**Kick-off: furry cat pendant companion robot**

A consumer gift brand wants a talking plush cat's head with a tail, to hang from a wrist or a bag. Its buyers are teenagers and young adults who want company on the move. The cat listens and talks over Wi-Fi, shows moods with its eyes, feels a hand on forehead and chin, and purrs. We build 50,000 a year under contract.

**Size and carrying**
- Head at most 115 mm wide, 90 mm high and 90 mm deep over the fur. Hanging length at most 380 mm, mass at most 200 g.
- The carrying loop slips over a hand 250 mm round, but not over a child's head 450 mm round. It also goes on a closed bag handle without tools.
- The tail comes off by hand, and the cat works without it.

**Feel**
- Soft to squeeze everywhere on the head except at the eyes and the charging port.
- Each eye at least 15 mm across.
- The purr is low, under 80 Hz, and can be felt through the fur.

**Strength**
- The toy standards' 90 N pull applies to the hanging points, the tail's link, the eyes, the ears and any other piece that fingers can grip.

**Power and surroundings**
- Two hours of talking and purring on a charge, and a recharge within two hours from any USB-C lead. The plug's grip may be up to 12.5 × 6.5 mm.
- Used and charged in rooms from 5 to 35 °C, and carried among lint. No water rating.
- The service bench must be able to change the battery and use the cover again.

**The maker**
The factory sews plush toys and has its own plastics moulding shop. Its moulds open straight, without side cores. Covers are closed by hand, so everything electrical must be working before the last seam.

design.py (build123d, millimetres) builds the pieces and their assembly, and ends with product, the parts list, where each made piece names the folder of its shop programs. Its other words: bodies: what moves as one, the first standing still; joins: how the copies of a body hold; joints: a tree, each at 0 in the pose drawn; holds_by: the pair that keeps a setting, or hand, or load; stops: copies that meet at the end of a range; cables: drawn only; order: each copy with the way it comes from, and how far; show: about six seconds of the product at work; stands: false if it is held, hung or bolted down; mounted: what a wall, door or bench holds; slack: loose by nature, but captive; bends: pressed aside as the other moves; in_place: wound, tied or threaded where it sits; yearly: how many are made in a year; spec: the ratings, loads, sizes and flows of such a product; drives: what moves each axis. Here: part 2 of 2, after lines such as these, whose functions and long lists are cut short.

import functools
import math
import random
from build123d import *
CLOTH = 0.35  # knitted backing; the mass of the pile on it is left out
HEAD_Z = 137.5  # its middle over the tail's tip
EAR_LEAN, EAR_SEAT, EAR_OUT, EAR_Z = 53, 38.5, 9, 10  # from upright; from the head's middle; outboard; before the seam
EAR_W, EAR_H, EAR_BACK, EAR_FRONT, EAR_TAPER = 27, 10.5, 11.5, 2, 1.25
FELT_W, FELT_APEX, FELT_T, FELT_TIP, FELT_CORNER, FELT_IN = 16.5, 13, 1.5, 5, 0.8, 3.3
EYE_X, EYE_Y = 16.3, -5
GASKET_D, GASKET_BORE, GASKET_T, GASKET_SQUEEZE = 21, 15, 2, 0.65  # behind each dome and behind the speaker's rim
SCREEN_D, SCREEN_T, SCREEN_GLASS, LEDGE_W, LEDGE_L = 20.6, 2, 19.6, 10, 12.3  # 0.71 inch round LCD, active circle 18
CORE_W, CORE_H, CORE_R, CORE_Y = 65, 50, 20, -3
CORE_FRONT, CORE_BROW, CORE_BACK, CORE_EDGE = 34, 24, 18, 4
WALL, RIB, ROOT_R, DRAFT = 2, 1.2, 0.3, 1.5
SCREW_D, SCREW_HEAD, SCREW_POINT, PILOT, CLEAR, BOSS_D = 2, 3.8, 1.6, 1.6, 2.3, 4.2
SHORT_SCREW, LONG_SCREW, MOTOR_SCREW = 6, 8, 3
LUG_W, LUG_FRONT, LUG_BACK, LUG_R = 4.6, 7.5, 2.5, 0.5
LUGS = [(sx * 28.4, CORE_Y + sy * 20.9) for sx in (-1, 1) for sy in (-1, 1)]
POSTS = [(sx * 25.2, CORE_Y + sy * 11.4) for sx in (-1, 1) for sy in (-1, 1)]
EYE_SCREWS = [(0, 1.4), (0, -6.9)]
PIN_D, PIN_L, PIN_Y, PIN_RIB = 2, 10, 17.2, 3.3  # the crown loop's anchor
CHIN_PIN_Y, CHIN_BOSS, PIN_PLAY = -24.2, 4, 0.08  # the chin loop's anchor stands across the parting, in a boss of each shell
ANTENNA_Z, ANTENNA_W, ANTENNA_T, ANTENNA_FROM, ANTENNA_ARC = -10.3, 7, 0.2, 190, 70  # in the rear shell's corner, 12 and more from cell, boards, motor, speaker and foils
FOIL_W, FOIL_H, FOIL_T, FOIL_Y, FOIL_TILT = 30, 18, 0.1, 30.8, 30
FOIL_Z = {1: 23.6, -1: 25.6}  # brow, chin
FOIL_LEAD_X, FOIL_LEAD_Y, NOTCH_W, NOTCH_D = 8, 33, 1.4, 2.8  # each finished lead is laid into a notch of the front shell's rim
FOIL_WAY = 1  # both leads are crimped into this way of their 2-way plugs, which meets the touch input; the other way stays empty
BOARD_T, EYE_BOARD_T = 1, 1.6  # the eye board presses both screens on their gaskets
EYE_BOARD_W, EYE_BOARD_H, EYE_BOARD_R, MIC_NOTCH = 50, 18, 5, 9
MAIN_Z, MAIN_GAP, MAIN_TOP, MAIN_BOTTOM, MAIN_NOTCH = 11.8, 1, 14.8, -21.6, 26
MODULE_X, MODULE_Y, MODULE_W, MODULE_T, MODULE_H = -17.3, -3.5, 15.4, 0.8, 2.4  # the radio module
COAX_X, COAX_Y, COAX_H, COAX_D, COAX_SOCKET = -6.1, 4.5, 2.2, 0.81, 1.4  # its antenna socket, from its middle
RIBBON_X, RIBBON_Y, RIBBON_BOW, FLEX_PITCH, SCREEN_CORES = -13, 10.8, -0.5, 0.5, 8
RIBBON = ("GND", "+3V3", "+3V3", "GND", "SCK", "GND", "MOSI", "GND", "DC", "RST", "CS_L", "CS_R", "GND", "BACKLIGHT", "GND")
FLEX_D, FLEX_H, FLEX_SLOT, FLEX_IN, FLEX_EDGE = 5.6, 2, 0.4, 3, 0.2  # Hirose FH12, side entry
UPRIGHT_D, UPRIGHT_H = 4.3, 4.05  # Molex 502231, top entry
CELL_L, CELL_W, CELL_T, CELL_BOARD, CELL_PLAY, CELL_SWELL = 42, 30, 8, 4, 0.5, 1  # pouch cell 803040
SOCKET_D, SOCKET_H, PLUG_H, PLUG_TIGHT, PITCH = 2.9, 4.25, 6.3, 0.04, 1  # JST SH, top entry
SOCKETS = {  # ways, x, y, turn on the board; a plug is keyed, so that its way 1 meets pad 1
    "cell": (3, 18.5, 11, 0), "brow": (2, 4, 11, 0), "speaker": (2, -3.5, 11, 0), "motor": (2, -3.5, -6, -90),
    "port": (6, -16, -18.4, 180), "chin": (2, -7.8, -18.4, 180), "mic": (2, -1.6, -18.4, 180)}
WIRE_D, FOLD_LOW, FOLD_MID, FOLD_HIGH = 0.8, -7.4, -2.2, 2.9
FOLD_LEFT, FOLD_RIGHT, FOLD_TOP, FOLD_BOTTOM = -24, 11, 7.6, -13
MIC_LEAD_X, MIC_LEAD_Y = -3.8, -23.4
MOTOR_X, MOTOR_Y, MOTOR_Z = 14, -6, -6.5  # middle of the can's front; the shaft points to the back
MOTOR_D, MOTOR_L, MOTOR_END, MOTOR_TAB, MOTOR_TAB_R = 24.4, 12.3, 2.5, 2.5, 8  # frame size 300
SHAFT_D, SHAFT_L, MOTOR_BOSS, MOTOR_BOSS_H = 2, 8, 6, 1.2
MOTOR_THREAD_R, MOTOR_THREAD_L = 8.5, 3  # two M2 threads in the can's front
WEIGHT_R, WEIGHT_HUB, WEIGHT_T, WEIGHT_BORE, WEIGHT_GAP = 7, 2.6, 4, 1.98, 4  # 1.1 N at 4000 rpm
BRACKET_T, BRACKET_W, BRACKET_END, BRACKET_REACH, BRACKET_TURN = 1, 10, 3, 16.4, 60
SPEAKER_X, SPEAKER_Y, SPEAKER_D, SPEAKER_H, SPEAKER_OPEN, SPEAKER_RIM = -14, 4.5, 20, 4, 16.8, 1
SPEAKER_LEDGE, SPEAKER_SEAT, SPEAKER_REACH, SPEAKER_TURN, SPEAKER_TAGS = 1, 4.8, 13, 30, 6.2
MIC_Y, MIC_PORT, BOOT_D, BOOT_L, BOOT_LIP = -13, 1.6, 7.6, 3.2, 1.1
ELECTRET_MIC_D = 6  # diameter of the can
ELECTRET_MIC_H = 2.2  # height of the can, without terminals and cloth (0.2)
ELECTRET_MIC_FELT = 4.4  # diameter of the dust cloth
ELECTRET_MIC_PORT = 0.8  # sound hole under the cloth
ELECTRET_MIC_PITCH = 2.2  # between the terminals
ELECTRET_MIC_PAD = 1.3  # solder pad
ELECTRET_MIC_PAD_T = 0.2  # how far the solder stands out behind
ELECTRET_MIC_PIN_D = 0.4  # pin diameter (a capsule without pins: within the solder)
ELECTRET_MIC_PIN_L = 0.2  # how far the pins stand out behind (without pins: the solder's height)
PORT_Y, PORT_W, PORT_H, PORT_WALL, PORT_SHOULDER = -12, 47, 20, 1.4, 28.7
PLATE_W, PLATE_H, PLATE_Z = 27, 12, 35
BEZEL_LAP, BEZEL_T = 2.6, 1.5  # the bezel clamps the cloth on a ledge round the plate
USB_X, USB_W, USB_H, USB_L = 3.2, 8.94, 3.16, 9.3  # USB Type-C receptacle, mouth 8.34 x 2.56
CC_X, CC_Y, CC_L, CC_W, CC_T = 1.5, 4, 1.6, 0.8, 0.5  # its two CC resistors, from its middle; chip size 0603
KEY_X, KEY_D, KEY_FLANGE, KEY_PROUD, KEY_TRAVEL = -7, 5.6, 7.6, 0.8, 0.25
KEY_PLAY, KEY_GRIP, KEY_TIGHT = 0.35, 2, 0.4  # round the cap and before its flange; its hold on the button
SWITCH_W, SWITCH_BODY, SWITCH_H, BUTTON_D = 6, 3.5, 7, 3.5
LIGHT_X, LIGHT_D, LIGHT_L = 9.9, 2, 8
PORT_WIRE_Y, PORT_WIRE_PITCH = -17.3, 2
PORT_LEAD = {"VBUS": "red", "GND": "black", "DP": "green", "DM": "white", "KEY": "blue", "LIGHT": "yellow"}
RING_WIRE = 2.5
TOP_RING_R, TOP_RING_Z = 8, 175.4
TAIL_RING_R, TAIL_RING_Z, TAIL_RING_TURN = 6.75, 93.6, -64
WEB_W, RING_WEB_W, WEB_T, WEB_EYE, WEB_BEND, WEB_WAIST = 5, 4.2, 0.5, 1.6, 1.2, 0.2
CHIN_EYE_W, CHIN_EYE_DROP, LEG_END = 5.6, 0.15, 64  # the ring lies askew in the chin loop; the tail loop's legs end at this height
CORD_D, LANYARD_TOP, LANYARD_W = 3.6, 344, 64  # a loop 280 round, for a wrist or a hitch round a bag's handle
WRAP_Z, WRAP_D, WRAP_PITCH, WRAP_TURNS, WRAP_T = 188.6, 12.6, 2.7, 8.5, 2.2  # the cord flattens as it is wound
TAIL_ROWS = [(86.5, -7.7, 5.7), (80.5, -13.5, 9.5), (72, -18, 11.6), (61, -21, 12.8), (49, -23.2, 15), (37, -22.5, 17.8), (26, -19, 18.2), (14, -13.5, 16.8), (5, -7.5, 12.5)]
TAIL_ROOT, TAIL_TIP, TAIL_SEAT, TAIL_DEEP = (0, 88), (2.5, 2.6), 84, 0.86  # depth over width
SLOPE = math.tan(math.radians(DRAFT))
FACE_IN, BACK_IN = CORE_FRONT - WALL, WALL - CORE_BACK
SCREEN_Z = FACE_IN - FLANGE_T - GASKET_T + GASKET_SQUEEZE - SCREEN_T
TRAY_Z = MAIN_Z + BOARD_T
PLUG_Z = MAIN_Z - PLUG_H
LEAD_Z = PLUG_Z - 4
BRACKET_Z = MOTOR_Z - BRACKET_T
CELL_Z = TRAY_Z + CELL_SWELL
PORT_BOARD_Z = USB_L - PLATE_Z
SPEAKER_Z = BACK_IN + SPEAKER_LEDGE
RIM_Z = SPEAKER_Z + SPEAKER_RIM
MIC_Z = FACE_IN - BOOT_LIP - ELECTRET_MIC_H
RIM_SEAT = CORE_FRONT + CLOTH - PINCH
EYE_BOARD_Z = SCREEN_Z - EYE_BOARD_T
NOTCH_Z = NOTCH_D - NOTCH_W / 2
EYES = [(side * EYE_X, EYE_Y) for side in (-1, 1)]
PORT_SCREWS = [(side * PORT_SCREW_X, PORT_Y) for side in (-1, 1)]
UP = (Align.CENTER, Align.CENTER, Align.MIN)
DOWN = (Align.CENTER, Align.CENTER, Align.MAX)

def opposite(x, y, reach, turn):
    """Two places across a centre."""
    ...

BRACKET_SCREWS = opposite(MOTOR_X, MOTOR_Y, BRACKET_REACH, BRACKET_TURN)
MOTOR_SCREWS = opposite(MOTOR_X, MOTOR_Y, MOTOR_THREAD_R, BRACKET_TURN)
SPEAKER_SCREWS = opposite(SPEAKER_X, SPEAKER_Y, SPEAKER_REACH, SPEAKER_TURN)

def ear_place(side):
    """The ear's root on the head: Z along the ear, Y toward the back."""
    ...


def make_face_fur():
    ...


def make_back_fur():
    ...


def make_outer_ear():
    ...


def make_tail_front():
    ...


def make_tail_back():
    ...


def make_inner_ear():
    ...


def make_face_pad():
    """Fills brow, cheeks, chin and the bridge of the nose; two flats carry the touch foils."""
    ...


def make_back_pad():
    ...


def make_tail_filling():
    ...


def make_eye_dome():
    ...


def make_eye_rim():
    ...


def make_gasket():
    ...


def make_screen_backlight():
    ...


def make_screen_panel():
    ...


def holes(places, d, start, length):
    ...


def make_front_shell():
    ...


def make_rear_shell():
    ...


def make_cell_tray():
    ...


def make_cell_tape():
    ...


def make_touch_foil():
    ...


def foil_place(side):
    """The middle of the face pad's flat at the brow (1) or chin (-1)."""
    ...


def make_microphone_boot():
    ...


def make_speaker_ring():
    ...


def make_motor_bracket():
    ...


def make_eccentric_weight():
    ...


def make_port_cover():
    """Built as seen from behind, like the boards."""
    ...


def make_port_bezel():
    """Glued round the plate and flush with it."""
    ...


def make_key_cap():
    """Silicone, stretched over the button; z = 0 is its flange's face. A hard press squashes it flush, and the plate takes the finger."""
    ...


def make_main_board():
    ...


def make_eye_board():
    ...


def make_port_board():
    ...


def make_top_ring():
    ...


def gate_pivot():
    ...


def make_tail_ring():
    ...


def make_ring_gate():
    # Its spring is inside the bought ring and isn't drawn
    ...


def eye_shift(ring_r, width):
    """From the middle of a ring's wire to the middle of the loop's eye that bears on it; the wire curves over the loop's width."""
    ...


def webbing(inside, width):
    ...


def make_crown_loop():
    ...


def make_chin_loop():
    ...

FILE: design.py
def tail_reach(side, left, right):
    """From the ring's axis to the inside of the tail's cloth, square to the ring."""
    half, middle, turn = (right - left) / 2, (right + left) / 2, math.radians(TAIL_RING_TURN + 90)
    along, squash = side * middle * math.cos(turn), math.cos(turn) ** 2 + (math.sin(turn) / TAIL_DEEP) ** 2
    return side * ((along + math.sqrt(along ** 2 + squash * (half ** 2 - middle ** 2))) / squash - WEB_T)


def ring_loop_inside():
    """An arch over the tail ring's wire, on the shoulders and flanks of the tail's filling."""
    top, (root, shoulder) = TAIL_SEAT - WEB_T, TAIL_ROWS[:2]
    share = (root[0] - top) / (root[0] - shoulder[0])
    rows = [[a + (b - a) * share for a, b in zip(root, shoulder)], *TAIL_ROWS[1:4]]
    with BuildSketch() as inside:
        Polygon(*((tail_reach(side, left, right), y) for side in (-1, 1) for y, left, right in rows[::-side]), align=None)
        fillet(inside.vertices().filter_by_position(Axis.Y, LEG_END, TAIL_SEAT), 3)
        SlotCenterPoint((0, top), (0, TAIL_RING_Z - TAIL_RING_R + eye_shift(TAIL_RING_R, RING_WEB_W)), 2 * WEB_EYE)
        fillet(inside.vertices().filter_by_position(Axis.Y, top - 0.01, top + 0.01).filter_by_position(Axis.X, -2 * WEB_EYE, 2 * WEB_EYE), WEB_BEND)
    return inside.sketch


def make_ring_loop():
    """Its legs go in through the tail's seam, and are box-stitched over 20 mm inside the front and the back panel."""
    with BuildPart() as loop:
        add(webbing(ring_loop_inside(), RING_WEB_W))
        split(bisect_by=Plane.XZ.offset(-LEG_END), keep=Keep.BOTTOM)
    return loop.part


def make_lanyard_cord():
    """One endless cord, doubled under the ring's wire; its ends are melted together inside the wrap."""
    lay, bight = CORD_D / 2 + 0.05, (CORD_D + RING_WIRE) / 2 + 0.03
    wire_z = TOP_RING_Z + TOP_RING_R - 0.2
    low, high = WRAP_Z + 1, WRAP_Z + WRAP_PITCH * WRAP_TURNS - 1
    with BuildPart() as cord:
        with BuildLine() as path:
            for side in (-1, 1):
                x = side * lay
                ThreePointArc((x, -bight, wire_z), (x, 0, wire_z - bight), (x, bight, wire_z))
                for face, spread in ((-1, 0), (1, CORD_D + 0.1)):
                    y, r = face * lay, LANYARD_W / 2 - 1.5 * CORD_D + spread
                    centre = LANYARD_TOP - LANYARD_W / 2
                    Spline((x, face * bight, wire_z), (x, y, low), tangents=((0, 0, 1), (0, 0, 1)))
                    Line((x, y, low), (x, y, high))
                    Spline((x, y, high), (side * (3.3 + spread), y, high + 14), (side * (r - 3), y, centre - 20), (side * r, y, centre), tangents=((0, 0, 1), (0, 0, 1)))
                    if side > 0:
                        ThreePointArc((r, y, centre), (0, y, centre + r), (-r, y, centre))
        way = path.wire()
        with BuildSketch(Plane(way @ 0, z_dir=way % 0)):
            Circle(CORD_D / 2)
        sweep(path=way)
    return cord.part


def make_cord_wrap():
    with BuildPart() as wrap:
        with BuildLine() as path:
            Helix(WRAP_PITCH, WRAP_PITCH * WRAP_TURNS, (WRAP_D - WRAP_T) / 2)
        with BuildSketch(Plane.XZ):
            with Locations(((WRAP_D - WRAP_T) / 2, 0)):
                Ellipse(WRAP_T / 2, WRAP_PITCH / 2 - 0.03)
        sweep(path=path.wire(), is_frenet=True)
    return wrap.part


# ---------------------------------------------------------------- bought parts

def make_motor():
    with BuildPart() as motor:
        Cylinder(MOTOR_D / 2, MOTOR_L - MOTOR_END, align=DOWN)
        fillet(motor.edges().group_by(Axis.Z)[-1], 0.9)
        Cylinder(MOTOR_D / 2 - 0.5, MOTOR_L, align=DOWN)
        Cylinder(MOTOR_BOSS / 2, MOTOR_BOSS_H, align=UP)
        Cylinder(SHAFT_D / 2 + 0.02, 2 * MOTOR_BOSS_H + 2, mode=Mode.SUBTRACT)
        add(holes(opposite(0, 0, MOTOR_THREAD_R, 0), SCREW_D, 0, -MOTOR_THREAD_L), mode=Mode.SUBTRACT)
        with Locations((0, 0, -MOTOR_L)):
            Cylinder(MOTOR_BOSS / 2, MOTOR_TAB / 2, align=DOWN)
            with Locations(*opposite(0, 0, MOTOR_TAB_R, 0)):
                Box(0.4, 2.4, MOTOR_TAB, align=DOWN)
    return motor.part


def make_motor_shaft():
    with BuildPart() as shaft:
        with Locations((0, 0, SHAFT_L)):
            Cylinder(SHAFT_D / 2, SHAFT_L + MOTOR_BOSS_H + 0.9, align=DOWN)
        chamfer(shaft.edges().group_by(Axis.Z)[-1], 0.2)
    return shaft.part


def make_cell():
    with BuildPart() as cell:
        with Locations((-CELL_BOARD / 2, 0)):
            Box(CELL_L - CELL_BOARD, CELL_W, CELL_T, align=UP)
        fillet(cell.edges().filter_by(Axis.X), CELL_T * 0.3)
    return cell.part


def make_cell_protection():
    with BuildPart() as taped:
        with Locations(((CELL_L - CELL_BOARD) / 2, 0, CELL_T / 2)):
            Box(CELL_BOARD, CELL_W - 1.5, CELL_T * 0.8)
        fillet(taped.edges().filter_by(Axis.Y).group_by(Axis.X)[-1], 1)
    return taped.part


def make_speaker():
    r, tray = SPEAKER_D / 2, SPEAKER_H / 2
    with BuildPart() as speaker:
        with BuildSketch(Plane.XZ):  # gasket, basket and magnet
            with BuildLine():
                Polyline((0, -tray), (7.3, -tray), (7.6, -0.5), (SPEAKER_OPEN / 2, -0.5), (SPEAKER_OPEN / 2, 0), (r, 0), (r, -SPEAKER_RIM), (8.1, -SPEAKER_RIM),
                         (7.7, -tray - 0.5), (r / 2, -tray - 0.5), (r / 2, -SPEAKER_H), (0, -SPEAKER_H), close=True)
            make_face()
        revolve(axis=Axis.Z)
        with Locations((0, -SPEAKER_TAGS, -tray - 0.5)):
            Box(3.8, 1.7, 0.8, align=DOWN)
    return speaker.part


def make_speaker_cone():
    with BuildPart() as cone:
        with BuildSketch(Plane.XZ):
            with BuildLine():
                for z in (-0.5, -0.25):
                    Polyline((SPEAKER_OPEN / 2 - 0.02, z), (6.2, z), (3.6, z - 0.9))
                    TangentArc((0, z), (3.6, z - 0.9), tangent=(1, 0))
                for x in (0, SPEAKER_OPEN / 2 - 0.02):
                    Line((x, -0.5), (x, -0.25))
            make_face()
        revolve(axis=Axis.Z)
    return cone.part


def make_electret_mic_can():
    with BuildPart() as can:
        Cylinder(ELECTRET_MIC_D / 2, ELECTRET_MIC_H, align=(Align.CENTER, Align.CENTER, Align.MIN))
        fillet(can.edges().group_by(Axis.Z)[-1], 0.25)
        fillet(can.edges().group_by(Axis.Z)[0], 0.15)  # the edge is rolled over the board
        Cylinder(ELECTRET_MIC_D / 2 - 0.6, 0.2, align=(Align.CENTER, Align.CENTER, Align.MIN), mode=Mode.SUBTRACT)
        with Locations((0, 0, 0.2)):
            Cylinder(ELECTRET_MIC_D / 2 - 0.2, ELECTRET_MIC_H - 0.4, align=(Align.CENTER, Align.CENTER, Align.MIN), mode=Mode.SUBTRACT)
        with Locations((0, 0, ELECTRET_MIC_H)):
            Cylinder(ELECTRET_MIC_PORT / 2, 1, mode=Mode.SUBTRACT)
    return can.part


def make_electret_mic_cloth():
    with BuildPart() as cloth:
        with Locations((0, 0, ELECTRET_MIC_H)):
            Cylinder(ELECTRET_MIC_FELT / 2, 0.2, align=(Align.CENTER, Align.CENTER, Align.MIN))
    return cloth.part


def make_electret_mic_board():
    with BuildPart() as board:
        with Locations((0, 0, 0.2)):
            Cylinder(ELECTRET_MIC_D / 2 - 0.2, 0.4, align=(Align.CENTER, Align.CENTER, Align.MIN))
    return board.part


def make_electret_mic_terminals():
    with BuildPart() as terminals:
        with Locations((-ELECTRET_MIC_PITCH / 2, 0, 0.2), (ELECTRET_MIC_PITCH / 2, 0, 0.2)):
            Cylinder(ELECTRET_MIC_PAD / 2, ELECTRET_MIC_PAD_T + 0.2, align=(Align.CENTER, Align.CENTER, Align.MAX))
            Cylinder(ELECTRET_MIC_PIN_D / 2, ELECTRET_MIC_PIN_L + 0.2, align=(Align.CENTER, Align.CENTER, Align.MAX))
        with Locations((ELECTRET_MIC_PITCH / 2, 0, 0.2)):  # the track that joins ground to the can
            Box(ELECTRET_MIC_D / 2 - 0.6 - ELECTRET_MIC_PITCH / 2, ELECTRET_MIC_PAD / 2, 0.05, align=(Align.MIN, Align.CENTER, Align.MAX))
    return terminals.part


def make_usb_socket():
    with BuildPart() as socket:
        with BuildSketch():
            RectangleRounded(USB_W, USB_H, 1.3)
        extrude(amount=USB_L)
        with BuildSketch(Plane.XY.offset(USB_L)):
            RectangleRounded(8.34, 2.56, 1.1)
        extrude(amount=-6.2, mode=Mode.SUBTRACT)
        Box(6.69, 0.7, USB_L - 1.5, align=UP)
    return socket.part


def make_cc_resistor():
    with BuildPart() as resistor:
        Box(CC_L, CC_W, CC_T, align=UP)
    return resistor.part


def make_key_switch():
    with BuildPart() as switch:
        Box(SWITCH_W, SWITCH_W, SWITCH_BODY, align=UP)
        with GridLocations(7.5, 4.5, 2, 2):
            Box(1.5, 0.7, 0.3, align=UP)
        with Locations((0, 0, SWITCH_BODY - 0.8 - KEY_TRAVEL)):
            Cylinder(BUTTON_D / 2 + 0.05, SWITCH_BODY, align=UP, mode=Mode.SUBTRACT)
    return switch.part


def make_switch_button():
    with BuildPart() as button:
        with Locations((0, 0, SWITCH_H)):
            Cylinder(BUTTON_D / 2, SWITCH_H - SWITCH_BODY + 0.8, align=DOWN)
        chamfer(button.edges().group_by(Axis.Z)[-1], 0.15)
    return button.part


def make_light_pipe():
    with BuildPart() as pipe:
        Cylinder(LIGHT_D / 2, LIGHT_L, align=DOWN)
        chamfer(pipe.edges().group_by(Axis.Z)[0], 0.3)
    return pipe.part


def plug_outline(ways, tight=0):
    with BuildSketch() as outline:
        Rectangle((ways + 1) * PITCH + tight, SOCKET_D - 1)
        with Locations((0, SOCKET_D / 4)):  # its key
            Rectangle(PITCH, SOCKET_D / 2)
    return outline.sketch


def socket(ways):
    with BuildPart() as housing:
        Box((ways + 2) * PITCH, SOCKET_D, SOCKET_H, align=UP)
        extrude(Pos(0, 0, SOCKET_H) * plug_outline(ways), -3, mode=Mode.SUBTRACT)
    return housing.part


def plug(ways):
    with BuildPart() as housing:
        extrude(Pos(0, 0, SOCKET_H) * plug_outline(ways, PLUG_TIGHT), -3)
        with Locations((0, 0, SOCKET_H)):
            Box((ways + 2) * PITCH, SOCKET_D - 0.1, PLUG_H - SOCKET_H, align=UP)
    return housing.part


def flex_socket(ways):
    """Side entry; its mouth is at the origin and looks along Y."""
    with BuildPart() as housing:
        Box((ways + 6.2) * FLEX_PITCH, FLEX_D, FLEX_H, align=(Align.CENTER, Align.MAX, Align.MIN))
        with Locations((0, 0, FLEX_H / 2)):
            Box((ways + 1.2) * FLEX_PITCH, 2 * FLEX_IN, FLEX_SLOT, mode=Mode.SUBTRACT)
    return housing.part


def make_upright_flex_socket():
    with BuildPart() as housing:
        Box((len(RIBBON) + 6.6) * FLEX_PITCH, UPRIGHT_D, UPRIGHT_H, align=UP)
        with Locations((0, 0, UPRIGHT_H)):
            Box((len(RIBBON) + 1.2) * FLEX_PITCH, FLEX_SLOT, 2 * FLEX_IN, mode=Mode.SUBTRACT)
    return housing.part


def make_radio_module():
    """Built as seen from behind: board, screening can and antenna socket."""
    with BuildPart() as module:
        Box(MODULE_W, MODULE_W, MODULE_T, align=UP)
        with Locations((-1.6, 0)):
            Box(MODULE_W - 4.6, MODULE_W - 1.4, MODULE_H, align=UP)
        with Locations((-COAX_X, COAX_Y)):
            Cylinder(COAX_SOCKET / 2, COAX_H - COAX_D / 2, align=UP)
    return module.part


def make_antenna_plug():
    with BuildPart() as cap:
        with Locations((0, 0, COAX_H)):
            Cylinder(COAX_SOCKET / 2 + 0.4, 2 * COAX_D)
        Cylinder((COAX_SOCKET - PLUG_TIGHT) / 2, COAX_H - COAX_D / 2, align=UP, mode=Mode.SUBTRACT)
    return cap.part


def make_antenna():
    """A flexible strip, as it lies on the wall of the rear shell's corner."""
    wall = [(CORE_R - WALL + z * SLOPE, z) for z in (ANTENNA_Z - ANTENNA_W / 2, ANTENNA_Z + ANTENNA_W / 2)]
    with BuildPart() as strip:
        with BuildSketch(Plane.XZ):
            Polygon(*wall, *((r - ANTENNA_T, z) for r, z in wall[::-1]), align=None)
        revolve(axis=Axis.Z, revolution_arc=ANTENNA_ARC)
    return strip.part


def screw(head_d, head_h, length, point_l, point_w):
    """A pan head with a cross recess on a pointed or chamfered shank."""
    with BuildPart() as pan:
        with BuildSketch(Plane.XZ):
            Polygon((0, -length), (SCREW_D / 2 - point_w, -length), (SCREW_D / 2, point_l - length), (SCREW_D / 2, 0),
                    (head_d / 2, 0), (head_d / 2, head_h), (0, head_h), align=None)
        revolve(axis=Axis.Z)
        fillet(pan.edges().group_by(Axis.Z)[-1], 0.7)
        with Locations((0, 0, head_h)), PolarLocations(0, 2, angular_range=180):
            Box(2, 0.45, 0.9, align=DOWN, mode=Mode.SUBTRACT)
    return pan.part


def tapping_screw(length):
    return screw(SCREW_HEAD, 1.66, length, SCREW_POINT, 0.8)


def make_motor_screw():
    return screw(2 * SCREW_D, 1.6, MOTOR_SCREW, 0.25, 0.25)


def make_anchor_pin():
    with BuildPart() as pin:
        Cylinder(PIN_D / 2, PIN_L, align=UP)
        chamfer(pin.edges().filter_by(GeomType.CIRCLE), 0.2)
    return pin.part


# ---------------------------------------------------------------- places

TAIL = Rot(90, 0, 0)
HEAD = Pos(0, 0, HEAD_Z) * TAIL
ANTENNA = Pos(CORE_R - CORE_W / 2, CORE_Y + CORE_R - CORE_H / 2) * Rot(0, 0, ANTENNA_FROM)
TAIL_RING = Pos(0, 0, TAIL_RING_Z) * Rot(0, 0, TAIL_RING_TURN) * Rot(90, 0, 0)


def forward(x, y, z, turn=0):
    """A place in the head for what looks toward the face."""
    return HEAD * Pos(x, y, z) * Rot(0, 0, turn)


def backward(x, y, z, turn=0):
    """A place in the head for what looks toward the back."""
    return HEAD * Pos(x, y, z) * Rot(0, 180, 0) * Rot(0, 0, turn)


def on_main(ways):
    return [backward(x, y, MAIN_Z, turn) for n, x, y, turn in SOCKETS.values() if n == ways]


if __name__ == "__main__":
    ear, felt, dome, rim, gasket = make_outer_ear(), make_inner_ear(), make_eye_dome(), make_eye_rim(), make_gasket()
    backlight, glass, foil, pin, resistor = make_screen_backlight(), make_screen_panel(), make_touch_foil(), make_anchor_pin(), make_cc_resistor()
    tail_socket, ribbon_socket = flex_socket(SCREEN_CORES), flex_socket(len(RIBBON))
    short, long, motor_screw = tapping_screw(SHORT_SCREW), tapping_screw(LONG_SCREW), make_motor_screw()
    sockets, plugs = ({ways: part(ways) for ways in (2, 3, 6)} for part in (socket, plug))
    motor_place, key_place = backward(MOTOR_X, MOTOR_Y, MOTOR_Z, -BRACKET_TURN), backward(KEY_X, PORT_Y, PORT_BOARD_Z)
    speaker_place, cell_place = backward(SPEAKER_X, SPEAKER_Y, SPEAKER_Z, 180), forward(0, CORE_Y, CELL_Z)
    assembly = Compound(children=[
        Pos(0, 0, 0) * make_lanyard_cord(),  # Lanyard cord-1
        Pos(0, 0, WRAP_Z) * Rot(0, 0, 180) * make_cord_wrap(),  # Cord wrap-1
        Pos(0, 0, TOP_RING_Z) * Rot(90, 0, 0) * make_top_ring(),  # Top ring-1
        HEAD * make_face_fur(),  # Face fur-1
        HEAD * make_back_fur(),  # Back fur-1
        *[HEAD * ear_place(side) * ear for side in (-1, 1)],  # Outer ear
        *[HEAD * ear_place(side) * Pos(-side * FELT_IN, -EAR_FRONT - CLOTH, 0) * Rot(90, 0, 0) * felt for side in (-1, 1)],  # Inner ear
        HEAD * make_face_pad(),  # Face pad-1
        HEAD * make_back_pad(),  # Back pad-1
        *[forward(x, y, RIM_SEAT, 180 * (x < 0)) * rim for x, y in EYES],  # Eye rim
        *[forward(x, y, FACE_IN) * dome for x, y in EYES],  # Eye dome
        *[forward(x, y, SCREEN_Z + SCREEN_T - GASKET_SQUEEZE / 2) * gasket for x, y in EYES],  # Gasket
        *[forward(x, y, SCREEN_Z) * backlight for x, y in EYES],  # Screen backlight
        *[forward(x, y, SCREEN_Z) * glass for x, y in EYES],  # Screen panel
        HEAD * make_front_shell(),  # Front shell-1
        HEAD * make_rear_shell(),  # Rear shell-1
        *[HEAD * foil_place(side) * foil for side in (1, -1)],  # Touch foil
        forward(0, MIC_Y, FACE_IN) * make_microphone_boot(),  # Microphone boot-1
        forward(0, MIC_Y, MIC_Z) * make_electret_mic_can(),  # Microphone can-1
        forward(0, MIC_Y, MIC_Z) * make_electret_mic_cloth(),  # Microphone cloth-1
        forward(0, MIC_Y, MIC_Z) * make_electret_mic_board(),  # Microphone board-1
        forward(0, MIC_Y, MIC_Z) * make_electret_mic_terminals(),  # Microphone terminals-1
        backward(0, 0, SCREEN_Z) * make_eye_board(),  # Eye board-1
        *[backward(x, y - EYE_BOARD_H / 2 + FLEX_EDGE, EYE_BOARD_Z, 180) * tail_socket for x, y in EYES],  # Screen socket
        backward(RIBBON_X, EYE_Y + EYE_BOARD_H / 2 - FLEX_EDGE, EYE_BOARD_Z) * ribbon_socket,  # Ribbon socket-1
        HEAD * make_cell_tray(),  # Cell tray-1
        forward(-CELL_BOARD / 2, CORE_Y, CELL_Z + CELL_T) * make_cell_tape(),  # Cell tape-1
        cell_place * make_cell(),  # Cell-1
        cell_place * make_cell_protection(),  # Cell protection-1
        backward(0, 0, TRAY_Z) * make_main_board(),  # Main board-1
        backward(MODULE_X, MODULE_Y, MAIN_Z) * make_radio_module(),  # Radio module-1
        backward(MODULE_X + COAX_X, MODULE_Y + COAX_Y, MAIN_Z) * make_antenna_plug(),  # Antenna plug-1
        backward(RIBBON_X, RIBBON_Y, MAIN_Z) * make_upright_flex_socket(),  # Upright socket-1
        *[place * sockets[2] for place in on_main(2)],  # Socket 2-way
        *[place * sockets[3] for place in on_main(3)],  # Socket 3-way
        *[place * sockets[6] for place in on_main(6)],  # Socket 6-way
        *[place * plugs[2] for place in on_main(2)],  # Plug 2-way
        *[place * plugs[3] for place in on_main(3)],  # Plug 3-way
        *[place * plugs[6] for place in on_main(6)],  # Plug 6-way
        HEAD * ANTENNA * make_antenna(),  # Antenna-1
        motor_place * make_motor(),  # Motor-1
        motor_place * make_motor_shaft(),  # Motor shaft-1
        backward(MOTOR_X, MOTOR_Y, MOTOR_Z - WEIGHT_GAP) * make_eccentric_weight(),  # Eccentric weight-1
        motor_place * make_motor_bracket(),  # Motor bracket-1
        *[backward(x, y, BRACKET_Z) * motor_screw for x, y in MOTOR_SCREWS],  # Motor screw
        speaker_place * make_speaker(),  # Speaker-1
        speaker_place * make_speaker_cone(),  # Speaker cone-1
        forward(SPEAKER_X, SPEAKER_Y, RIM_Z - GASKET_SQUEEZE / 2) * gasket,  # Gasket-3
        forward(SPEAKER_X, SPEAKER_Y, BACK_IN + SPEAKER_SEAT, SPEAKER_TURN) * make_speaker_ring(),  # Speaker ring-1
        backward(0, 0, PORT_BOARD_Z + BOARD_T) * make_port_board(),  # Port board-1
        backward(USB_X, PORT_Y, PORT_BOARD_Z) * make_usb_socket(),  # USB socket-1
        *[backward(USB_X + side * CC_X, PORT_Y + CC_Y, PORT_BOARD_Z) * resistor for side in (-1, 1)],  # CC resistor
        key_place * make_key_switch(),  # Key switch-1
        key_place * make_switch_button(),  # Switch button-1
        backward(KEY_X, PORT_Y, PORT_WALL + KEY_PLAY - PLATE_Z) * make_key_cap(),  # Key cap-1
        backward(0, PORT_Y, -CORE_BACK) * make_port_cover(),  # Port cover-1
        backward(0, PORT_Y, BEZEL_T - PLATE_Z) * make_port_bezel(),  # Port bezel-1
        backward(LIGHT_X, PORT_Y, -PLATE_Z) * make_light_pipe(),  # Light pipe-1
        *[backward(x, y, EYE_BOARD_Z) * short for x, y in EYE_SCREWS],  # Short screw
        *[forward(x, y, BACK_IN + SPEAKER_SEAT + RIB) * short for x, y in SPEAKER_SCREWS],  # Short screw
        *[backward(x, y, MAIN_Z) * long for x, y in POSTS],  # Long screw
        *[forward(x, y, MOTOR_Z) * long for x, y in BRACKET_SCREWS],  # Long screw
        *[backward(x, y, -PORT_SHOULDER) * long for x, y in PORT_SCREWS],  # Long screw
        *[backward(x, y, -LUG_BACK) * long for x, y in LUGS],  # Long screw
        forward(-PIN_L / 2, PIN_Y, 0) * Rot(0, 90, 0) * pin,  # Anchor pin-1
        forward(0, CHIN_PIN_Y, -PIN_L / 2) * pin,  # Anchor pin-2
        HEAD * Rot(0, 90, 0) * make_crown_loop(),  # Crown loop-1
        HEAD * make_chin_loop(),  # Chin loop-1
        Rot(0, 0, TAIL_RING_TURN + 90) * TAIL * make_ring_loop(),  # Ring loop-1
        TAIL_RING * make_tail_ring(),  # Tail ring-1
        TAIL_RING * make_ring_gate(),  # Ring gate-1
        TAIL * make_tail_front(),  # Tail front-1
        TAIL * make_tail_back(),  # Tail back-1
        TAIL * make_tail_filling(),  # Tail filling-1
    ])


# ---------------------------------------------------------------- product

def at(x, y, z):
    """A point of the head's frame, in the product's."""
    return [round(v, 3) for v in (HEAD * Pos(x, y, z)).position]


def lead(d, finish, *corners):
    """A lead inside the core along these corners, each rounded to three diameters and more."""
    points = [Vector(at(*corner)) for corner in corners]
    ways = [(b - a).normalized() for a, b in zip(points, points[1:])]
    spots = [(points[0], ways[0])]
    for point, before, after in zip(points[1:], ways, ways[1:]):
        reach = (3 * d + 0.1) * math.tan(math.radians(before.get_angle(after)) / 2)
        spots += [(point - before * reach, before), (point + after * reach, after)]
    spots.append((points[-1], ways[-1]))
    return {"d": d, "finish": finish, "through": [["head", [round(v, 2) for v in p], [round(v, 3) for v in t]] for p, t in spots]}


def into(name, way, z=LEAD_Z):
    """A lead's last two corners: behind one way of a plug, and in it. Ways count from 1, like the socket's pads."""
    ways, x, y, turn = SOCKETS[name]
    off = Vector((way - (ways + 1) / 2) * PITCH, 0).rotate(Axis.Z, turn)
    x, y = x - off.X, y + off.Y
    return (x, y, z), (x, y, PLUG_Z)


def rear_leads():
    """From motor, speaker, port board and antenna, in their folds."""
    tab_z, motor_x, tag_y = MOTOR_Z + MOTOR_L + MOTOR_TAB - 0.2, SOCKETS["motor"][1], SPEAKER_Y + SPEAKER_TAGS
    tabs, pair = opposite(MOTOR_X - 0.25, MOTOR_Y, MOTOR_TAB_R, BRACKET_TURN), ((0, -0.5, "red"), (1, 0.5, "black"))
    coax, wall_x = (MODULE_X + COAX_X - 0.5, MODULE_Y + COAX_Y - 1, MAIN_Z - COAX_H), FOLD_LEFT - 4
    feed = ANTENNA * Rot(0, 0, 5) * Pos(CORE_R - WALL + ANTENNA_Z * SLOPE - ANTENNA_T - COAX_D / 2, 0, ANTENNA_Z)
    return [
        *(lead(WIRE_D, colour, (*tabs[pin], tab_z), (MOTOR_X - MOTOR_D / 2 - 2, FOLD_BOTTOM + k, tab_z), (MOTOR_X - MOTOR_D / 2 - 2, FOLD_BOTTOM + k, LEAD_Z),
               (FOLD_LEFT + k, FOLD_BOTTOM + k, LEAD_Z), (FOLD_LEFT + k, FOLD_TOP - 3 - k, LEAD_Z), (motor_x - 3 * k, FOLD_TOP - 3 - k, LEAD_Z),
               *into("motor", 2 - pin, LEAD_Z + k)) for pin, k, colour in pair),
        *(lead(WIRE_D, colour, (SPEAKER_X + 2 * k, tag_y + k, SPEAKER_Z + 3.3), (SPEAKER_X + 2 * k, tag_y + k, FOLD_LOW), (FOLD_LEFT, tag_y + k, FOLD_LOW), (FOLD_LEFT, tag_y + k, FOLD_MID),
               (FOLD_RIGHT, FOLD_TOP + k, FOLD_MID - 1), (FOLD_RIGHT, FOLD_TOP + k, FOLD_HIGH + pin - 1), *into("speaker", 2 - pin, FOLD_HIGH + pin - 1)) for pin, k, colour in pair),
        *(lead(WIRE_D, colour, (x, PORT_WIRE_Y, PORT_BOARD_Z + BOARD_T), (x, PORT_WIRE_Y, FOLD_LOW), (fold, FOLD_TOP, FOLD_LOW), (fold, FOLD_TOP, FOLD_MID), *into("port", pin + 1, FOLD_MID))
          for pin, colour in enumerate(PORT_LEAD.values()) for x, fold in [(port_wire_x(pin), into("port", pin + 1)[0][0])]),
        lead(COAX_D, "grey", coax, (wall_x, -8, coax[2]), (wall_x, -8, FOLD_HIGH), (wall_x, 4, FOLD_HIGH), (wall_x, 4, FOLD_LOW), (wall_x, -7, FOLD_LOW), tuple(feed.position))]

def front_leads():
    """From cell, microphone, foils and screens, and the ribbon between the boards."""
    cell_z, flex_z, round_x, edge = CELL_Z + CELL_T / 2, EYE_BOARD_Z - FLEX_H / 2, MAIN_NOTCH + 1.6, EYE_BOARD_H / 2 - FLEX_EDGE - FLEX_IN
    mic_x, mic_z, wall_y = ELECTRET_MIC_PITCH / 2, MIC_Z - ELECTRET_MIC_PAD_T, CORE_Y + CORE_H / 2
    return [
        *(lead(WIRE_D, colour, (CELL_L / 2, CORE_Y + k, cell_z), (round_x + 0.9 * k, CORE_Y + k, cell_z), (round_x + 0.9 * k, CORE_Y + k, MAIN_Z - 3.4),
               (round_x - 1.5 + 0.9 * k, CORE_Y + 7, MAIN_Z - 3.9), (round_x - 3 + k, CORE_Y + 10.5 + k, LEAD_Z), *into("cell", 2 - k)) for k, colour in ((-1, "white"), (0, "black"), (1, "red"))),
        *(lead(WIRE_D, colour, (k * mic_x, MIC_Y, mic_z), (k * mic_x, MIC_Y, mic_z - 3.2), (x, MIC_LEAD_Y + 3.2, mic_z - 3.2), (x, MIC_LEAD_Y, mic_z - 7), (x, MIC_LEAD_Y, LEAD_Z), *into("mic", way))
          for way, k, colour in ((1, -1, "red"), (2, 1, "black")) for x in [MIC_LEAD_X + k * PITCH / 2]),
        lead(WIRE_D, "yellow", foil_joint(1), (FOIL_LEAD_X, FOIL_LEAD_Y, 10), (FOIL_LEAD_X, wall_y + 2.6, 10), (FOIL_LEAD_X, wall_y + 2.6, NOTCH_Z), (FOIL_LEAD_X, PIN_Y - 3.5, NOTCH_Z), *into("brow", FOIL_WAY, NOTCH_Z)),
        lead(WIRE_D, "yellow", foil_joint(-1), (-FOIL_LEAD_X, -FOIL_LEAD_Y, NOTCH_Z), (-FOIL_LEAD_X, CHIN_PIN_Y, NOTCH_Z), *into("chin", FOIL_WAY, NOTCH_Z)),
        *(lead(0.2, "orange", (x, EYE_Y - LEDGE_L, SCREEN_Z + 1), (x, EYE_Y - LEDGE_L - 1.5, SCREEN_Z + 1), (x, EYE_Y - LEDGE_L - 1.5, flex_z), (x, EYE_Y - edge, flex_z))
          for middle, _ in EYES for x in cores(middle, SCREEN_CORES)),
        *(lead(0.3, "white", (x, EYE_Y + edge, flex_z), (x, MAIN_TOP - 1.5, flex_z), (x, MAIN_TOP + 1.7, flex_z - 3.5), (x, MAIN_TOP + 1.7, RIBBON_BOW), (x, RIBBON_Y, RIBBON_BOW),
               (x, RIBBON_Y, MAIN_Z - UPRIGHT_H + FLEX_IN)) for x in cores(RIBBON_X, len(RIBBON)))]


def port_wire_x(pin):
    return KEY_X + (pin - (len(PORT_LEAD) - 1) / 2) * PORT_WIRE_PITCH


def cores(middle, count):
    """Where the cores of a flat cable lie."""
    return [middle + (k - (count - 1) / 2) * FLEX_PITCH for k in range(count)]


def foil_joint(side):
    """Where a foil's lead is soldered to its underside."""
    return side * FOIL_LEAD_X, side * FOIL_LEAD_Y, FOIL_Z[side] - (FOIL_LEAD_Y - FOIL_Y) / math.tan(math.radians(FOIL_TILT))


def made(name, material, finish):
    return {name: {"folder": name.lower().replace(" ", "_"), "material": material, "finish": finish}}


def bought(name, sold_as, material, finish, grams, **more):
    return {name: {"bought": sold_as, "material": material, "finish": finish, "grams": grams, **more}}


def copies(name, first, last):
    return [f"{name}-{k}" for k in range(first, last + 1)]


def put(names, way=None, travel=45):
    return {"put": names if isinstance(names, list) else [names], **({"from": way, "travel": travel} if way else {})}


FRONT, BACK, TOP, DOWNWARD = [0, -1, 0], [0, 1, 0], [0, 0, 1], [0, 0, -1]
BLACK_FUR, CORE_WHITE = "#17191b fabric", "#e9e9ee plastic"
MOTOR = "small brushed DC motor 300, 3.7 V, 4300 rpm"
SCREEN = "round colour LCD screen 0.71 inch, 160 x 160, 3.3 V, LED backlight, flex tail"
CELL = "lithium pouch cell 803040, 3.7 V, 1 Ah, 8 x 30 x 42, with protection board and thermistor"
SPEAKER = "small loudspeaker 20 x 4, 8 ohm, 0.5 W"  # 1 W in peaks
MICROPHONE = "electret microphone capsule 6 x 2.2, solder pads, -42 dB"
SWITCH = "tactile switch 6 x 6 x 7, surface mount, 1.6 N"
GATE_RING = "spring gate ring 16 x 2.5, hardened steel, black"  # its open side bears 450 MPa at 90 N, which zinc would not
MOTOR_THREADS = [{"male": False, "d": SCREW_D, "pitch": 0.4, "from": [x, y, 0], "to": [x, y, -MOTOR_THREAD_L]} for x, y in opposite(0, 0, MOTOR_THREAD_R, 0)]
SOCKET_COPIES = [*copies("Socket 2-way", 1, 5), "Socket 3-way-1", "Socket 6-way-1"]
PLUG_COPIES = [name.replace("Socket", "Plug") for name in SOCKET_COPIES]
EYE_SOCKETS = [*copies("Screen socket", 1, 2), "Ribbon socket-1"]
CELL_PLUG = "Plug 3-way-1"
MIC_COPIES = [f"Microphone {part}-1" for part in ("can", "cloth", "board", "terminals")]
HEAD_COPIES = [
    "Front shell-1", "Rear shell-1", "Face fur-1", "Back fur-1", "Face pad-1", "Back pad-1", "Microphone boot-1", *MIC_COPIES, "Eye board-1", "Cell tray-1",
    "Cell tape-1", "Cell-1", "Cell protection-1", "Main board-1", "Motor-1", "Motor bracket-1", "Speaker-1", "Speaker cone-1", "Speaker ring-1", "Port board-1",
    "USB socket-1", "Key switch-1", "Port cover-1", "Port bezel-1", "Light pipe-1", "Crown loop-1", "Chin loop-1", "Antenna-1", "Antenna plug-1",
    "Radio module-1", "Upright socket-1", *EYE_SOCKETS, *SOCKET_COPIES, *PLUG_COPIES,
    *(copy for name in ("Outer ear", "Inner ear", "Eye rim", "Eye dome", "Screen backlight", "Screen panel", "Touch foil", "Motor screw", "Anchor pin", "CC resistor") for copy in copies(name, 1, 2)),
    *copies("Gasket", 1, 3), *copies("Short screw", 1, 4), *copies("Long screw", 1, 12)]
EAR_WAYS = [[side * math.sin(math.radians(EAR_LEAN)), 0, math.cos(math.radians(EAR_LEAN))] for side in (-1, 1)]

product = {
    "name": "Furry cat pendant companion robot",
    "yearly": 50000,
    "pieces": {
        **made("Face fur", "fabric", BLACK_FUR), **made("Back fur", "fabric", BLACK_FUR), **made("Outer ear", "fabric", BLACK_FUR),
        **made("Tail front", "fabric", BLACK_FUR), **made("Tail back", "fabric", BLACK_FUR), **made("Inner ear", "felt", "#e8b4b0 felt"),
        **made("Face pad", "foam", "dark grey foam"), **made("Back pad", "foam", "dark grey foam"), **made("Tail filling", "foam", "dark grey foam"),
        **made("Eye rim", "ABS", "#d8d274 plastic"), **made("Eye dome", "acrylic", "clear"), **made("Gasket", "foam", "white foam"),
        **made("Front shell", "ABS", CORE_WHITE), **made("Rear shell", "ABS", CORE_WHITE), **made("Cell tray", "ABS", CORE_WHITE),
        **made("Motor bracket", "galvanised steel DX51D", "zinc steel"), **made("Speaker ring", "ABS", CORE_WHITE),
        **made("Port cover", "ABS", "black plastic"), **made("Port bezel", "ABS", "black plastic"), **made("Key cap", "silicone", "dark grey rubber"),
        **made("Microphone boot", "silicone", "black rubber"), **made("Cell tape", "foam", "grey foam"), **made("Touch foil", "copper", "copper"),
        **made("Eccentric weight", "sintered bronze", "bronze"),
        **made("Main board", "FR4", "green"), **made("Eye board", "FR4", "blue"), **made("Port board", "FR4", "green"),
        **made("Top ring", "zinc", "black paint"),
        **made("Crown loop", "fabric", "black fabric"), **made("Chin loop", "fabric", "black fabric"), **made("Ring loop", "fabric", "black fabric"),
        **bought("Lanyard cord", "braided polyester cord 3.6 mm", "polyester cord", "#202426 fabric", 8.8),
        **bought("Cord wrap", "braided polyester cord 2.5 mm", "polyester cord", "#9a9a9a fabric", 1.4),
        **bought("Tail ring", GATE_RING, "spring steel", "black paint", 1.3), **bought("Ring gate", GATE_RING, "spring steel", "black paint", 0.35),
        **bought("Screen backlight", SCREEN, "PC", "white plastic", 0.6), **bought("Screen panel", SCREEN, "glass", "#2a8db0 plastic", 0.8),
        **bought("Cell", CELL, "cell in aluminium foil", "aluminium", 18.4), **bought("Cell protection", CELL, "polyimide tape over a board", "yellow", 0.9),
        **bought("Motor", MOTOR, "steel", "zinc steel", 21.6, threads=MOTOR_THREADS), **bought("Motor shaft", MOTOR, "steel", "steel", 0.24),
        **bought("Speaker", SPEAKER, "zinc steel", "zinc steel", 2.5), **bought("Speaker cone", SPEAKER, "polyester film", "black", 0.08),
        **bought("Microphone can", MICROPHONE, "aluminium", "aluminium", 0.132), **bought("Microphone cloth", MICROPHONE, "polyester cloth", "black", 0.001),
        **bought("Microphone board", MICROPHONE, "glass epoxy board", "green", 0.066), **bought("Microphone terminals", MICROPHONE, "tinned copper", "tin", 0.004),
        **bought("USB socket", "USB Type-C receptacle, vertical, 16 pins, 5 V 3 A", "stainless steel 304", "steel", 0.9),
        **bought("CC resistor", "chip resistor 0603, 5.1 kilohm, 0.1 W", "ceramic", "black", 0.002),
        **bought("Key switch", SWITCH, "pa6", "black plastic", 0.25), **bought("Switch button", SWITCH, "pom", "grey plastic", 0.06),
        **bought("Light pipe", "light pipe 2 x 8", "PC", "clear", 0.03),
        **bought("Antenna", "self-adhesive flexible antenna 2.4 GHz, 22 x 7, with 0.81 coaxial lead", "polyimide", "black", 0.3),
        **bought("Antenna plug", "coaxial plug I-PEX MHF III", "brass", "brass", 0.04),
        **bought("Radio module", "Wi-Fi module ESP32-S3-MINI-1U, 3.3 V, with antenna socket", "glass epoxy board", "tin", 0.9),
        **bought("Screen socket", "flex socket Hirose FH12-8S-0.5SH, side entry", "pa6", "#e8e0c8 plastic", 0.14),
        **bought("Ribbon socket", "flex socket Hirose FH12-15S-0.5SH, side entry", "pa6", "#e8e0c8 plastic", 0.21),
        **bought("Upright socket", "flex socket Molex 502231-1500, top entry", "pa6", "#e8e0c8 plastic", 0.25),
        **{name: piece for ways in (2, 3, 6) for name, piece in (
            bought(f"Socket {ways}-way", f"JST SH header BM0{ways}B, top entry, 1 A", "pa6", "#e8e0c8 plastic", 0.1)
            | bought(f"Plug {ways}-way", f"JST SH plug SHR-0{ways}V with crimp contacts, 1 A", "pa6", "white plastic", 0.05)).items()},
        "Short screw": {"bought": f"TAPPING {SCREW_D}x{SHORT_SCREW}"}, "Long screw": {"bought": f"TAPPING {SCREW_D}x{LONG_SCREW}"},
        "Motor screw": {"bought": f"ISO7045 M{SCREW_D}x{MOTOR_SCREW}"},  # set with thread-locker
        "Anchor pin": {"bought": f"ISO2338 {PIN_D}x{PIN_L}"}},
    "bodies": {
        "lanyard": ["Lanyard cord-1", "Cord wrap-1"], "top ring": ["Top ring-1"], "head": HEAD_COPIES, "rotor": ["Motor shaft-1", "Eccentric weight-1"],
        "key": ["Key cap-1", "Switch button-1"], "tail ring": ["Tail ring-1"], "gate": ["Ring gate-1"],
        "tail": ["Tail front-1", "Tail back-1", "Tail filling-1", "Ring loop-1"]},
    "joins": [
        ["Cord wrap-1", "Lanyard cord-1", "tie"], ["Face fur-1", "Back fur-1", "sew"], ["Crown loop-1", "Face fur-1", "sew"], ["Crown loop-1", "Back fur-1", "sew"],
        ["Chin loop-1", "Face fur-1", "sew"], ["Chin loop-1", "Back fur-1", "sew"],
        ["Tail front-1", "Tail back-1", "sew"], ["Ring loop-1", "Tail front-1", "sew"], ["Ring loop-1", "Tail back-1", "sew"],
        # The shorn cloth is glued on a band 3.5 wide round each eye and 2.5 wide round the port; rims and bezel pinch it and cover its cut edges
        ["Face fur-1", "Front shell-1", "glue"], ["Back fur-1", "Port cover-1", "glue"], ["Port bezel-1", "Port cover-1", "glue"],
        *(join for k in (1, 2) for join in (
            [f"Outer ear-{k}", "Face fur-1", "sew"], [f"Inner ear-{k}", f"Outer ear-{k}", "sew"], [f"Eye rim-{k}", "Front shell-1", "glue"],
            [f"Eye dome-{k}", "Front shell-1", "glue"], [f"Touch foil-{k}", "Face pad-1", "glue"],
            [f"Eye rim-{k}", f"Eye dome-{k}", "glue"])),  # rim and flange grip the shell between them, so a push or pull on the eye only shears the glue
        ["Cell tape-1", "Cell tray-1", "glue"], ["Cell-1", "Cell tape-1", "glue"], ["Antenna-1", "Rear shell-1", "glue"],
        ["Cell protection-1", "Cell-1", "glue"],  # as sold it is spot-welded to the cell's tabs and taped over
        ["Microphone can-1", "Microphone boot-1", "press"], ["Microphone boot-1", "Front shell-1", "press"],
        ["Eccentric weight-1", "Motor shaft-1", "press"], ["Key cap-1", "Switch button-1", "press"], ["Light pipe-1", "Port cover-1", "glue"],
        ["USB socket-1", "Port board-1", "solder"], ["Key switch-1", "Port board-1", "solder"],
        *([name, "Port board-1", "solder"] for name in copies("CC resistor", 1, 2)),
        ["Radio module-1", "Main board-1", "solder"], ["Antenna plug-1", "Radio module-1", "press"],
        ["Upright socket-1", "Main board-1", "solder"], *([name, "Eye board-1", "solder"] for name in EYE_SOCKETS),
        *([name, "Main board-1", "solder"] for name in SOCKET_COPIES), *([a, b, "press"] for a, b in zip(PLUG_COPIES, SOCKET_COPIES))],
    # The four ball joints are rings lying in cord or webbing, and swing back by their weight. Hang and nod are free, and the tail swings until fur meets fur.
    "joints": [
        {"name": "hang", "type": "ball", "on": "lanyard", "moves": "top ring", "at": [0, 0, TOP_RING_Z + TOP_RING_R], "axis": TOP, "slack": True, "holds_by": "hand"},
        {"name": "nod", "type": "ball", "on": "top ring", "moves": "head", "at": [0, 0, TOP_RING_Z - TOP_RING_R], "axis": TOP, "slack": True, "holds_by": "hand"},
        {"name": "chin", "type": "ball", "on": "head", "moves": "tail ring", "at": [0, 0, TAIL_RING_Z + TAIL_RING_R], "axis": TOP, "range": [-60, 60], "slack": True, "holds_by": "hand"},
        {"name": "wag", "type": "ball", "on": "tail ring", "moves": "tail", "at": [0, 0, TAIL_RING_Z - TAIL_RING_R], "axis": TOP, "slack": True, "holds_by": "hand"},
        {"name": "purr", "type": "hinge", "on": "head", "moves": "rotor", "at": at(MOTOR_X, MOTOR_Y, MOTOR_Z), "axis": BACK},
        {"name": "key", "type": "slide", "on": "head", "moves": "key", "at": at(KEY_X, PORT_Y, -PLATE_Z), "axis": FRONT, "range": [0, KEY_TRAVEL]},
        {"name": "gate", "type": "hinge", "on": "tail ring", "moves": "gate", "at": list((TAIL_RING * Pos(gate_pivot())).position),
         "axis": list(Plane(TAIL_RING).z_dir), "range": [0, 35], "holds_by": ["Ring gate-1", "Tail ring-1"]}],  # its own spring shuts it
    "stops": [{"joint": "gate", "at": 0, "between": ["Ring gate-1", "Tail ring-1"]}],
    "bends": [["Chin loop-1", "Tail ring-1"], ["Ring loop-1", "Tail ring-1"], ["Crown loop-1", "Top ring-1"]],
    "drives": [{"joint": "purr", "by": ["Motor-1", "Motor shaft-1"], "rated": 0.0006, "peak": 0.003, "speed": 4300 * 6, "brake": False}],
    # Rails: USB 5 V, 0.8 A -> port board, where 5.1 kilohm from each CC contact to ground calls up the supply -> 6-way lead -> 1.1 A fuse -> switching charger with power path: 0.8 A into the cell at a loss of 0.3 W,
    # held off by the cell's thermistor under 0 and over 43 deg C. On the cable the charger feeds the system rail itself, so the charge ends in use too.
    # Cell 3.7 V, 1 A steady through its protection board -> 3-way lead -> 1.1 A fuse -> the charger's cell switch -> system rail -> motor switch (0.2 A fuse,
    # 0.43 A at the start, pulsed down to a mean of 3.7 V, 2-way lead), class D amplifier (8 ohm speaker, 2-way lead) and the 3.3 V, 0.6 A regulator; together 0.4 A on average while it talks and purrs.
    # 3.3 V feeds the radio module (coaxial lead to the antenna), gyroscope, a quiet 2.8 V regulator for the microphone (2-way lead) and its amplifier and,
    # by the ribbon, the eye board and both screens' flex tails. Each touch foil has one lead to a touch input.
    # A second thermistor, on the board over the cell, stops purr and voice at 45 deg C and switches all off at 55.
    # Key, power light and USB data, for flashing, come by the 6-way lead. No stop button: held 3 s, the key has the cell switch opened (20 uA, as shipped);
    # held 1 s, it closes it; held 10 s off the cable, it cuts the system rail and with it the motor, and restarts, whatever the processor does.
    # Flat cables are drawn as their cores; the tape on the folds and the dab of hot melt that relieves each soldered end are left out
    "cables": [*front_leads(), *rear_leads()],
    # Screen tails and ribbon are locked into the eye board on the bench. The ribbon's free end then stands 15 mm out of the shell, and is pushed straight down
    # into the main board. The plugs go in while the rear shell lies open beside, and the foils hang on their leads until the face pad is on.
    # The cover is really sewn inside out with its ears, turned, drawn over the padded core and closed by a ladder stitch, and the tail likewise with its loop;
    # the tail ring is clipped in last by its gate. Here they go on piece by piece
    "order": [
        put("Front shell-1"), put(copies("Eye dome", 1, 2), BACK), put(copies("Gasket", 1, 2), BACK),
        {"group": "microphone", "steps": [put("Microphone boot-1"), put(MIC_COPIES, BACK, 8)]}, put("@microphone", BACK),
        {"group": "eyes", "steps": [put("Eye board-1"), put(EYE_SOCKETS, BACK, 10), *(put([f"Screen backlight-{k}", f"Screen panel-{k}"], FRONT, 10) for k in (1, 2))]},
        put("@eyes", BACK), put(copies("Short screw", 1, 2), BACK),
        {"group": "cell", "steps": [put("Cell tray-1"), put("Cell tape-1", BACK, 15), put(["Cell-1", "Cell protection-1"], BACK, 15)]}, put("@cell", BACK),
        {"group": "main board", "steps": [put("Main board-1"), put([*SOCKET_COPIES, "Upright socket-1", "Radio module-1"], BACK, 10)]}, put("@main board", BACK),
        put(copies("Long screw", 1, 4), BACK),
        {"group": "back", "steps": [
            put("Rear shell-1"), put("Antenna-1", FRONT, 25),
            put(["Speaker-1", "Speaker cone-1"], FRONT, 25), put("Gasket-3", FRONT, 25), put("Speaker ring-1", FRONT, 25), put(copies("Short screw", 3, 4), FRONT, 25),
            {"group": "motor", "steps": [
                put(["Motor-1", "Motor shaft-1"]), put("Motor bracket-1", BACK, 12), put(copies("Motor screw", 1, 2), BACK, 12), put("Eccentric weight-1", BACK, 10)]},
            put("@motor", FRONT, 25), put(copies("Long screw", 5, 6), FRONT, 25),
            {"group": "port", "steps": [put("Port board-1"), put(copies("CC resistor", 1, 2), BACK, 10), put(["USB socket-1"], BACK, 10), put(["Key switch-1", "Switch button-1"], BACK, 10), put("Key cap-1", BACK, 10)]},
            put("@port", BACK, 15), put("Port cover-1", BACK, 25), put(copies("Long screw", 7, 8), BACK, 20), put("Light pipe-1", BACK, 12)]},
        put([name for name in (*PLUG_COPIES, "Antenna plug-1") if name != CELL_PLUG], BACK, 20), put(CELL_PLUG, BACK, 20), put("Anchor pin-2", BACK, 15),
        {"group": "chin", "steps": [put(["Tail ring-1", "Ring gate-1"]), {"put": ["Chin loop-1"], "in_place": "threaded"}]}, put("@chin", BACK, 15),
        {"group": "hanger", "steps": [put("Top ring-1"), {"put": ["Crown loop-1"], "in_place": "threaded"}, put("Anchor pin-1", [1, 0, 0], 10)]}, put("@hanger", BACK, 15),
        put("@back", BACK), put(copies("Long screw", 9, 12), BACK, 30),
        put("Face pad-1", FRONT), put("Back pad-1", BACK), put(copies("Touch foil", 1, 2), FRONT, 25),
        put("Face fur-1", FRONT, 50), put("Back fur-1", BACK, 50), put(copies("Eye rim", 1, 2), FRONT, 15), put("Port bezel-1", BACK, 10),
        *(step for k in (1, 2) for step in (
            {"group": f"ear {k}", "steps": [put(f"Outer ear-{k}"), put(f"Inner ear-{k}", FRONT, 10)]}, put(f"@ear {k}", EAR_WAYS[k - 1], 20))),
        {"group": "tail", "steps": [put("Tail filling-1"), put("Tail front-1", FRONT, 25), put("Tail back-1", BACK, 25)]}, put("@tail", DOWNWARD, 20),
        {"put": ["Ring loop-1"], "in_place": "threaded"},
        {"put": ["Lanyard cord-1"], "in_place": "threaded"}, {"put": ["Cord wrap-1"], "in_place": "wound"}],
    "show": [
        {"move": {"key": KEY_TRAVEL}, "seconds": 0.3}, {"move": {"key": 0}, "light": True, "seconds": 0.3},
        {"move": {"purr": 1440, "hang.tilt": 8, "nod.turn": 12, "nod.tilt": 4, "chin.tilt": 6, "wag.tilt": 8}, "seconds": 1.2},
        {"move": {"purr": 2880, "hang.tilt": -8, "nod.turn": -12, "nod.tilt": -4, "chin.tilt": -6, "wag.tilt": -8}, "seconds": 1.4},
        {"move": {"purr": 4320, "hang.tilt": 0, "nod.turn": 0, "nod.tilt": 0, "chin.tilt": 0, "wag.tilt": 0, "hang.lean": 6, "nod.lean": 3, "chin.lean": 6, "wag.lean": 8}, "seconds": 1.2},
        {"move": {"purr": 5760, "hang.lean": -6, "nod.lean": -3, "chin.lean": -6, "wag.lean": -8}, "seconds": 1.4},
        {"move": {"purr": 6480, "hang.lean": 0, "nod.lean": 0, "chin.lean": 0, "wag.lean": 0}, "seconds": 0.8},
        {"move": {"gate": 30}, "seconds": 0.3}, {"move": {"gate": 0}, "seconds": 0.2}],
    "stands": False, "mounted": ["Lanyard cord-1"],
    "spec": {"size": [100, 80, LANYARD_TOP], "grams": 175, "volts": 3.7, "watts": 3,
             "loads": [{"on": copy, "newtons": 90, "way": way} for copy, way in (("Top ring-1", DOWNWARD), ("Tail ring-1", DOWNWARD), ("Eye dome-1", FRONT))]}}
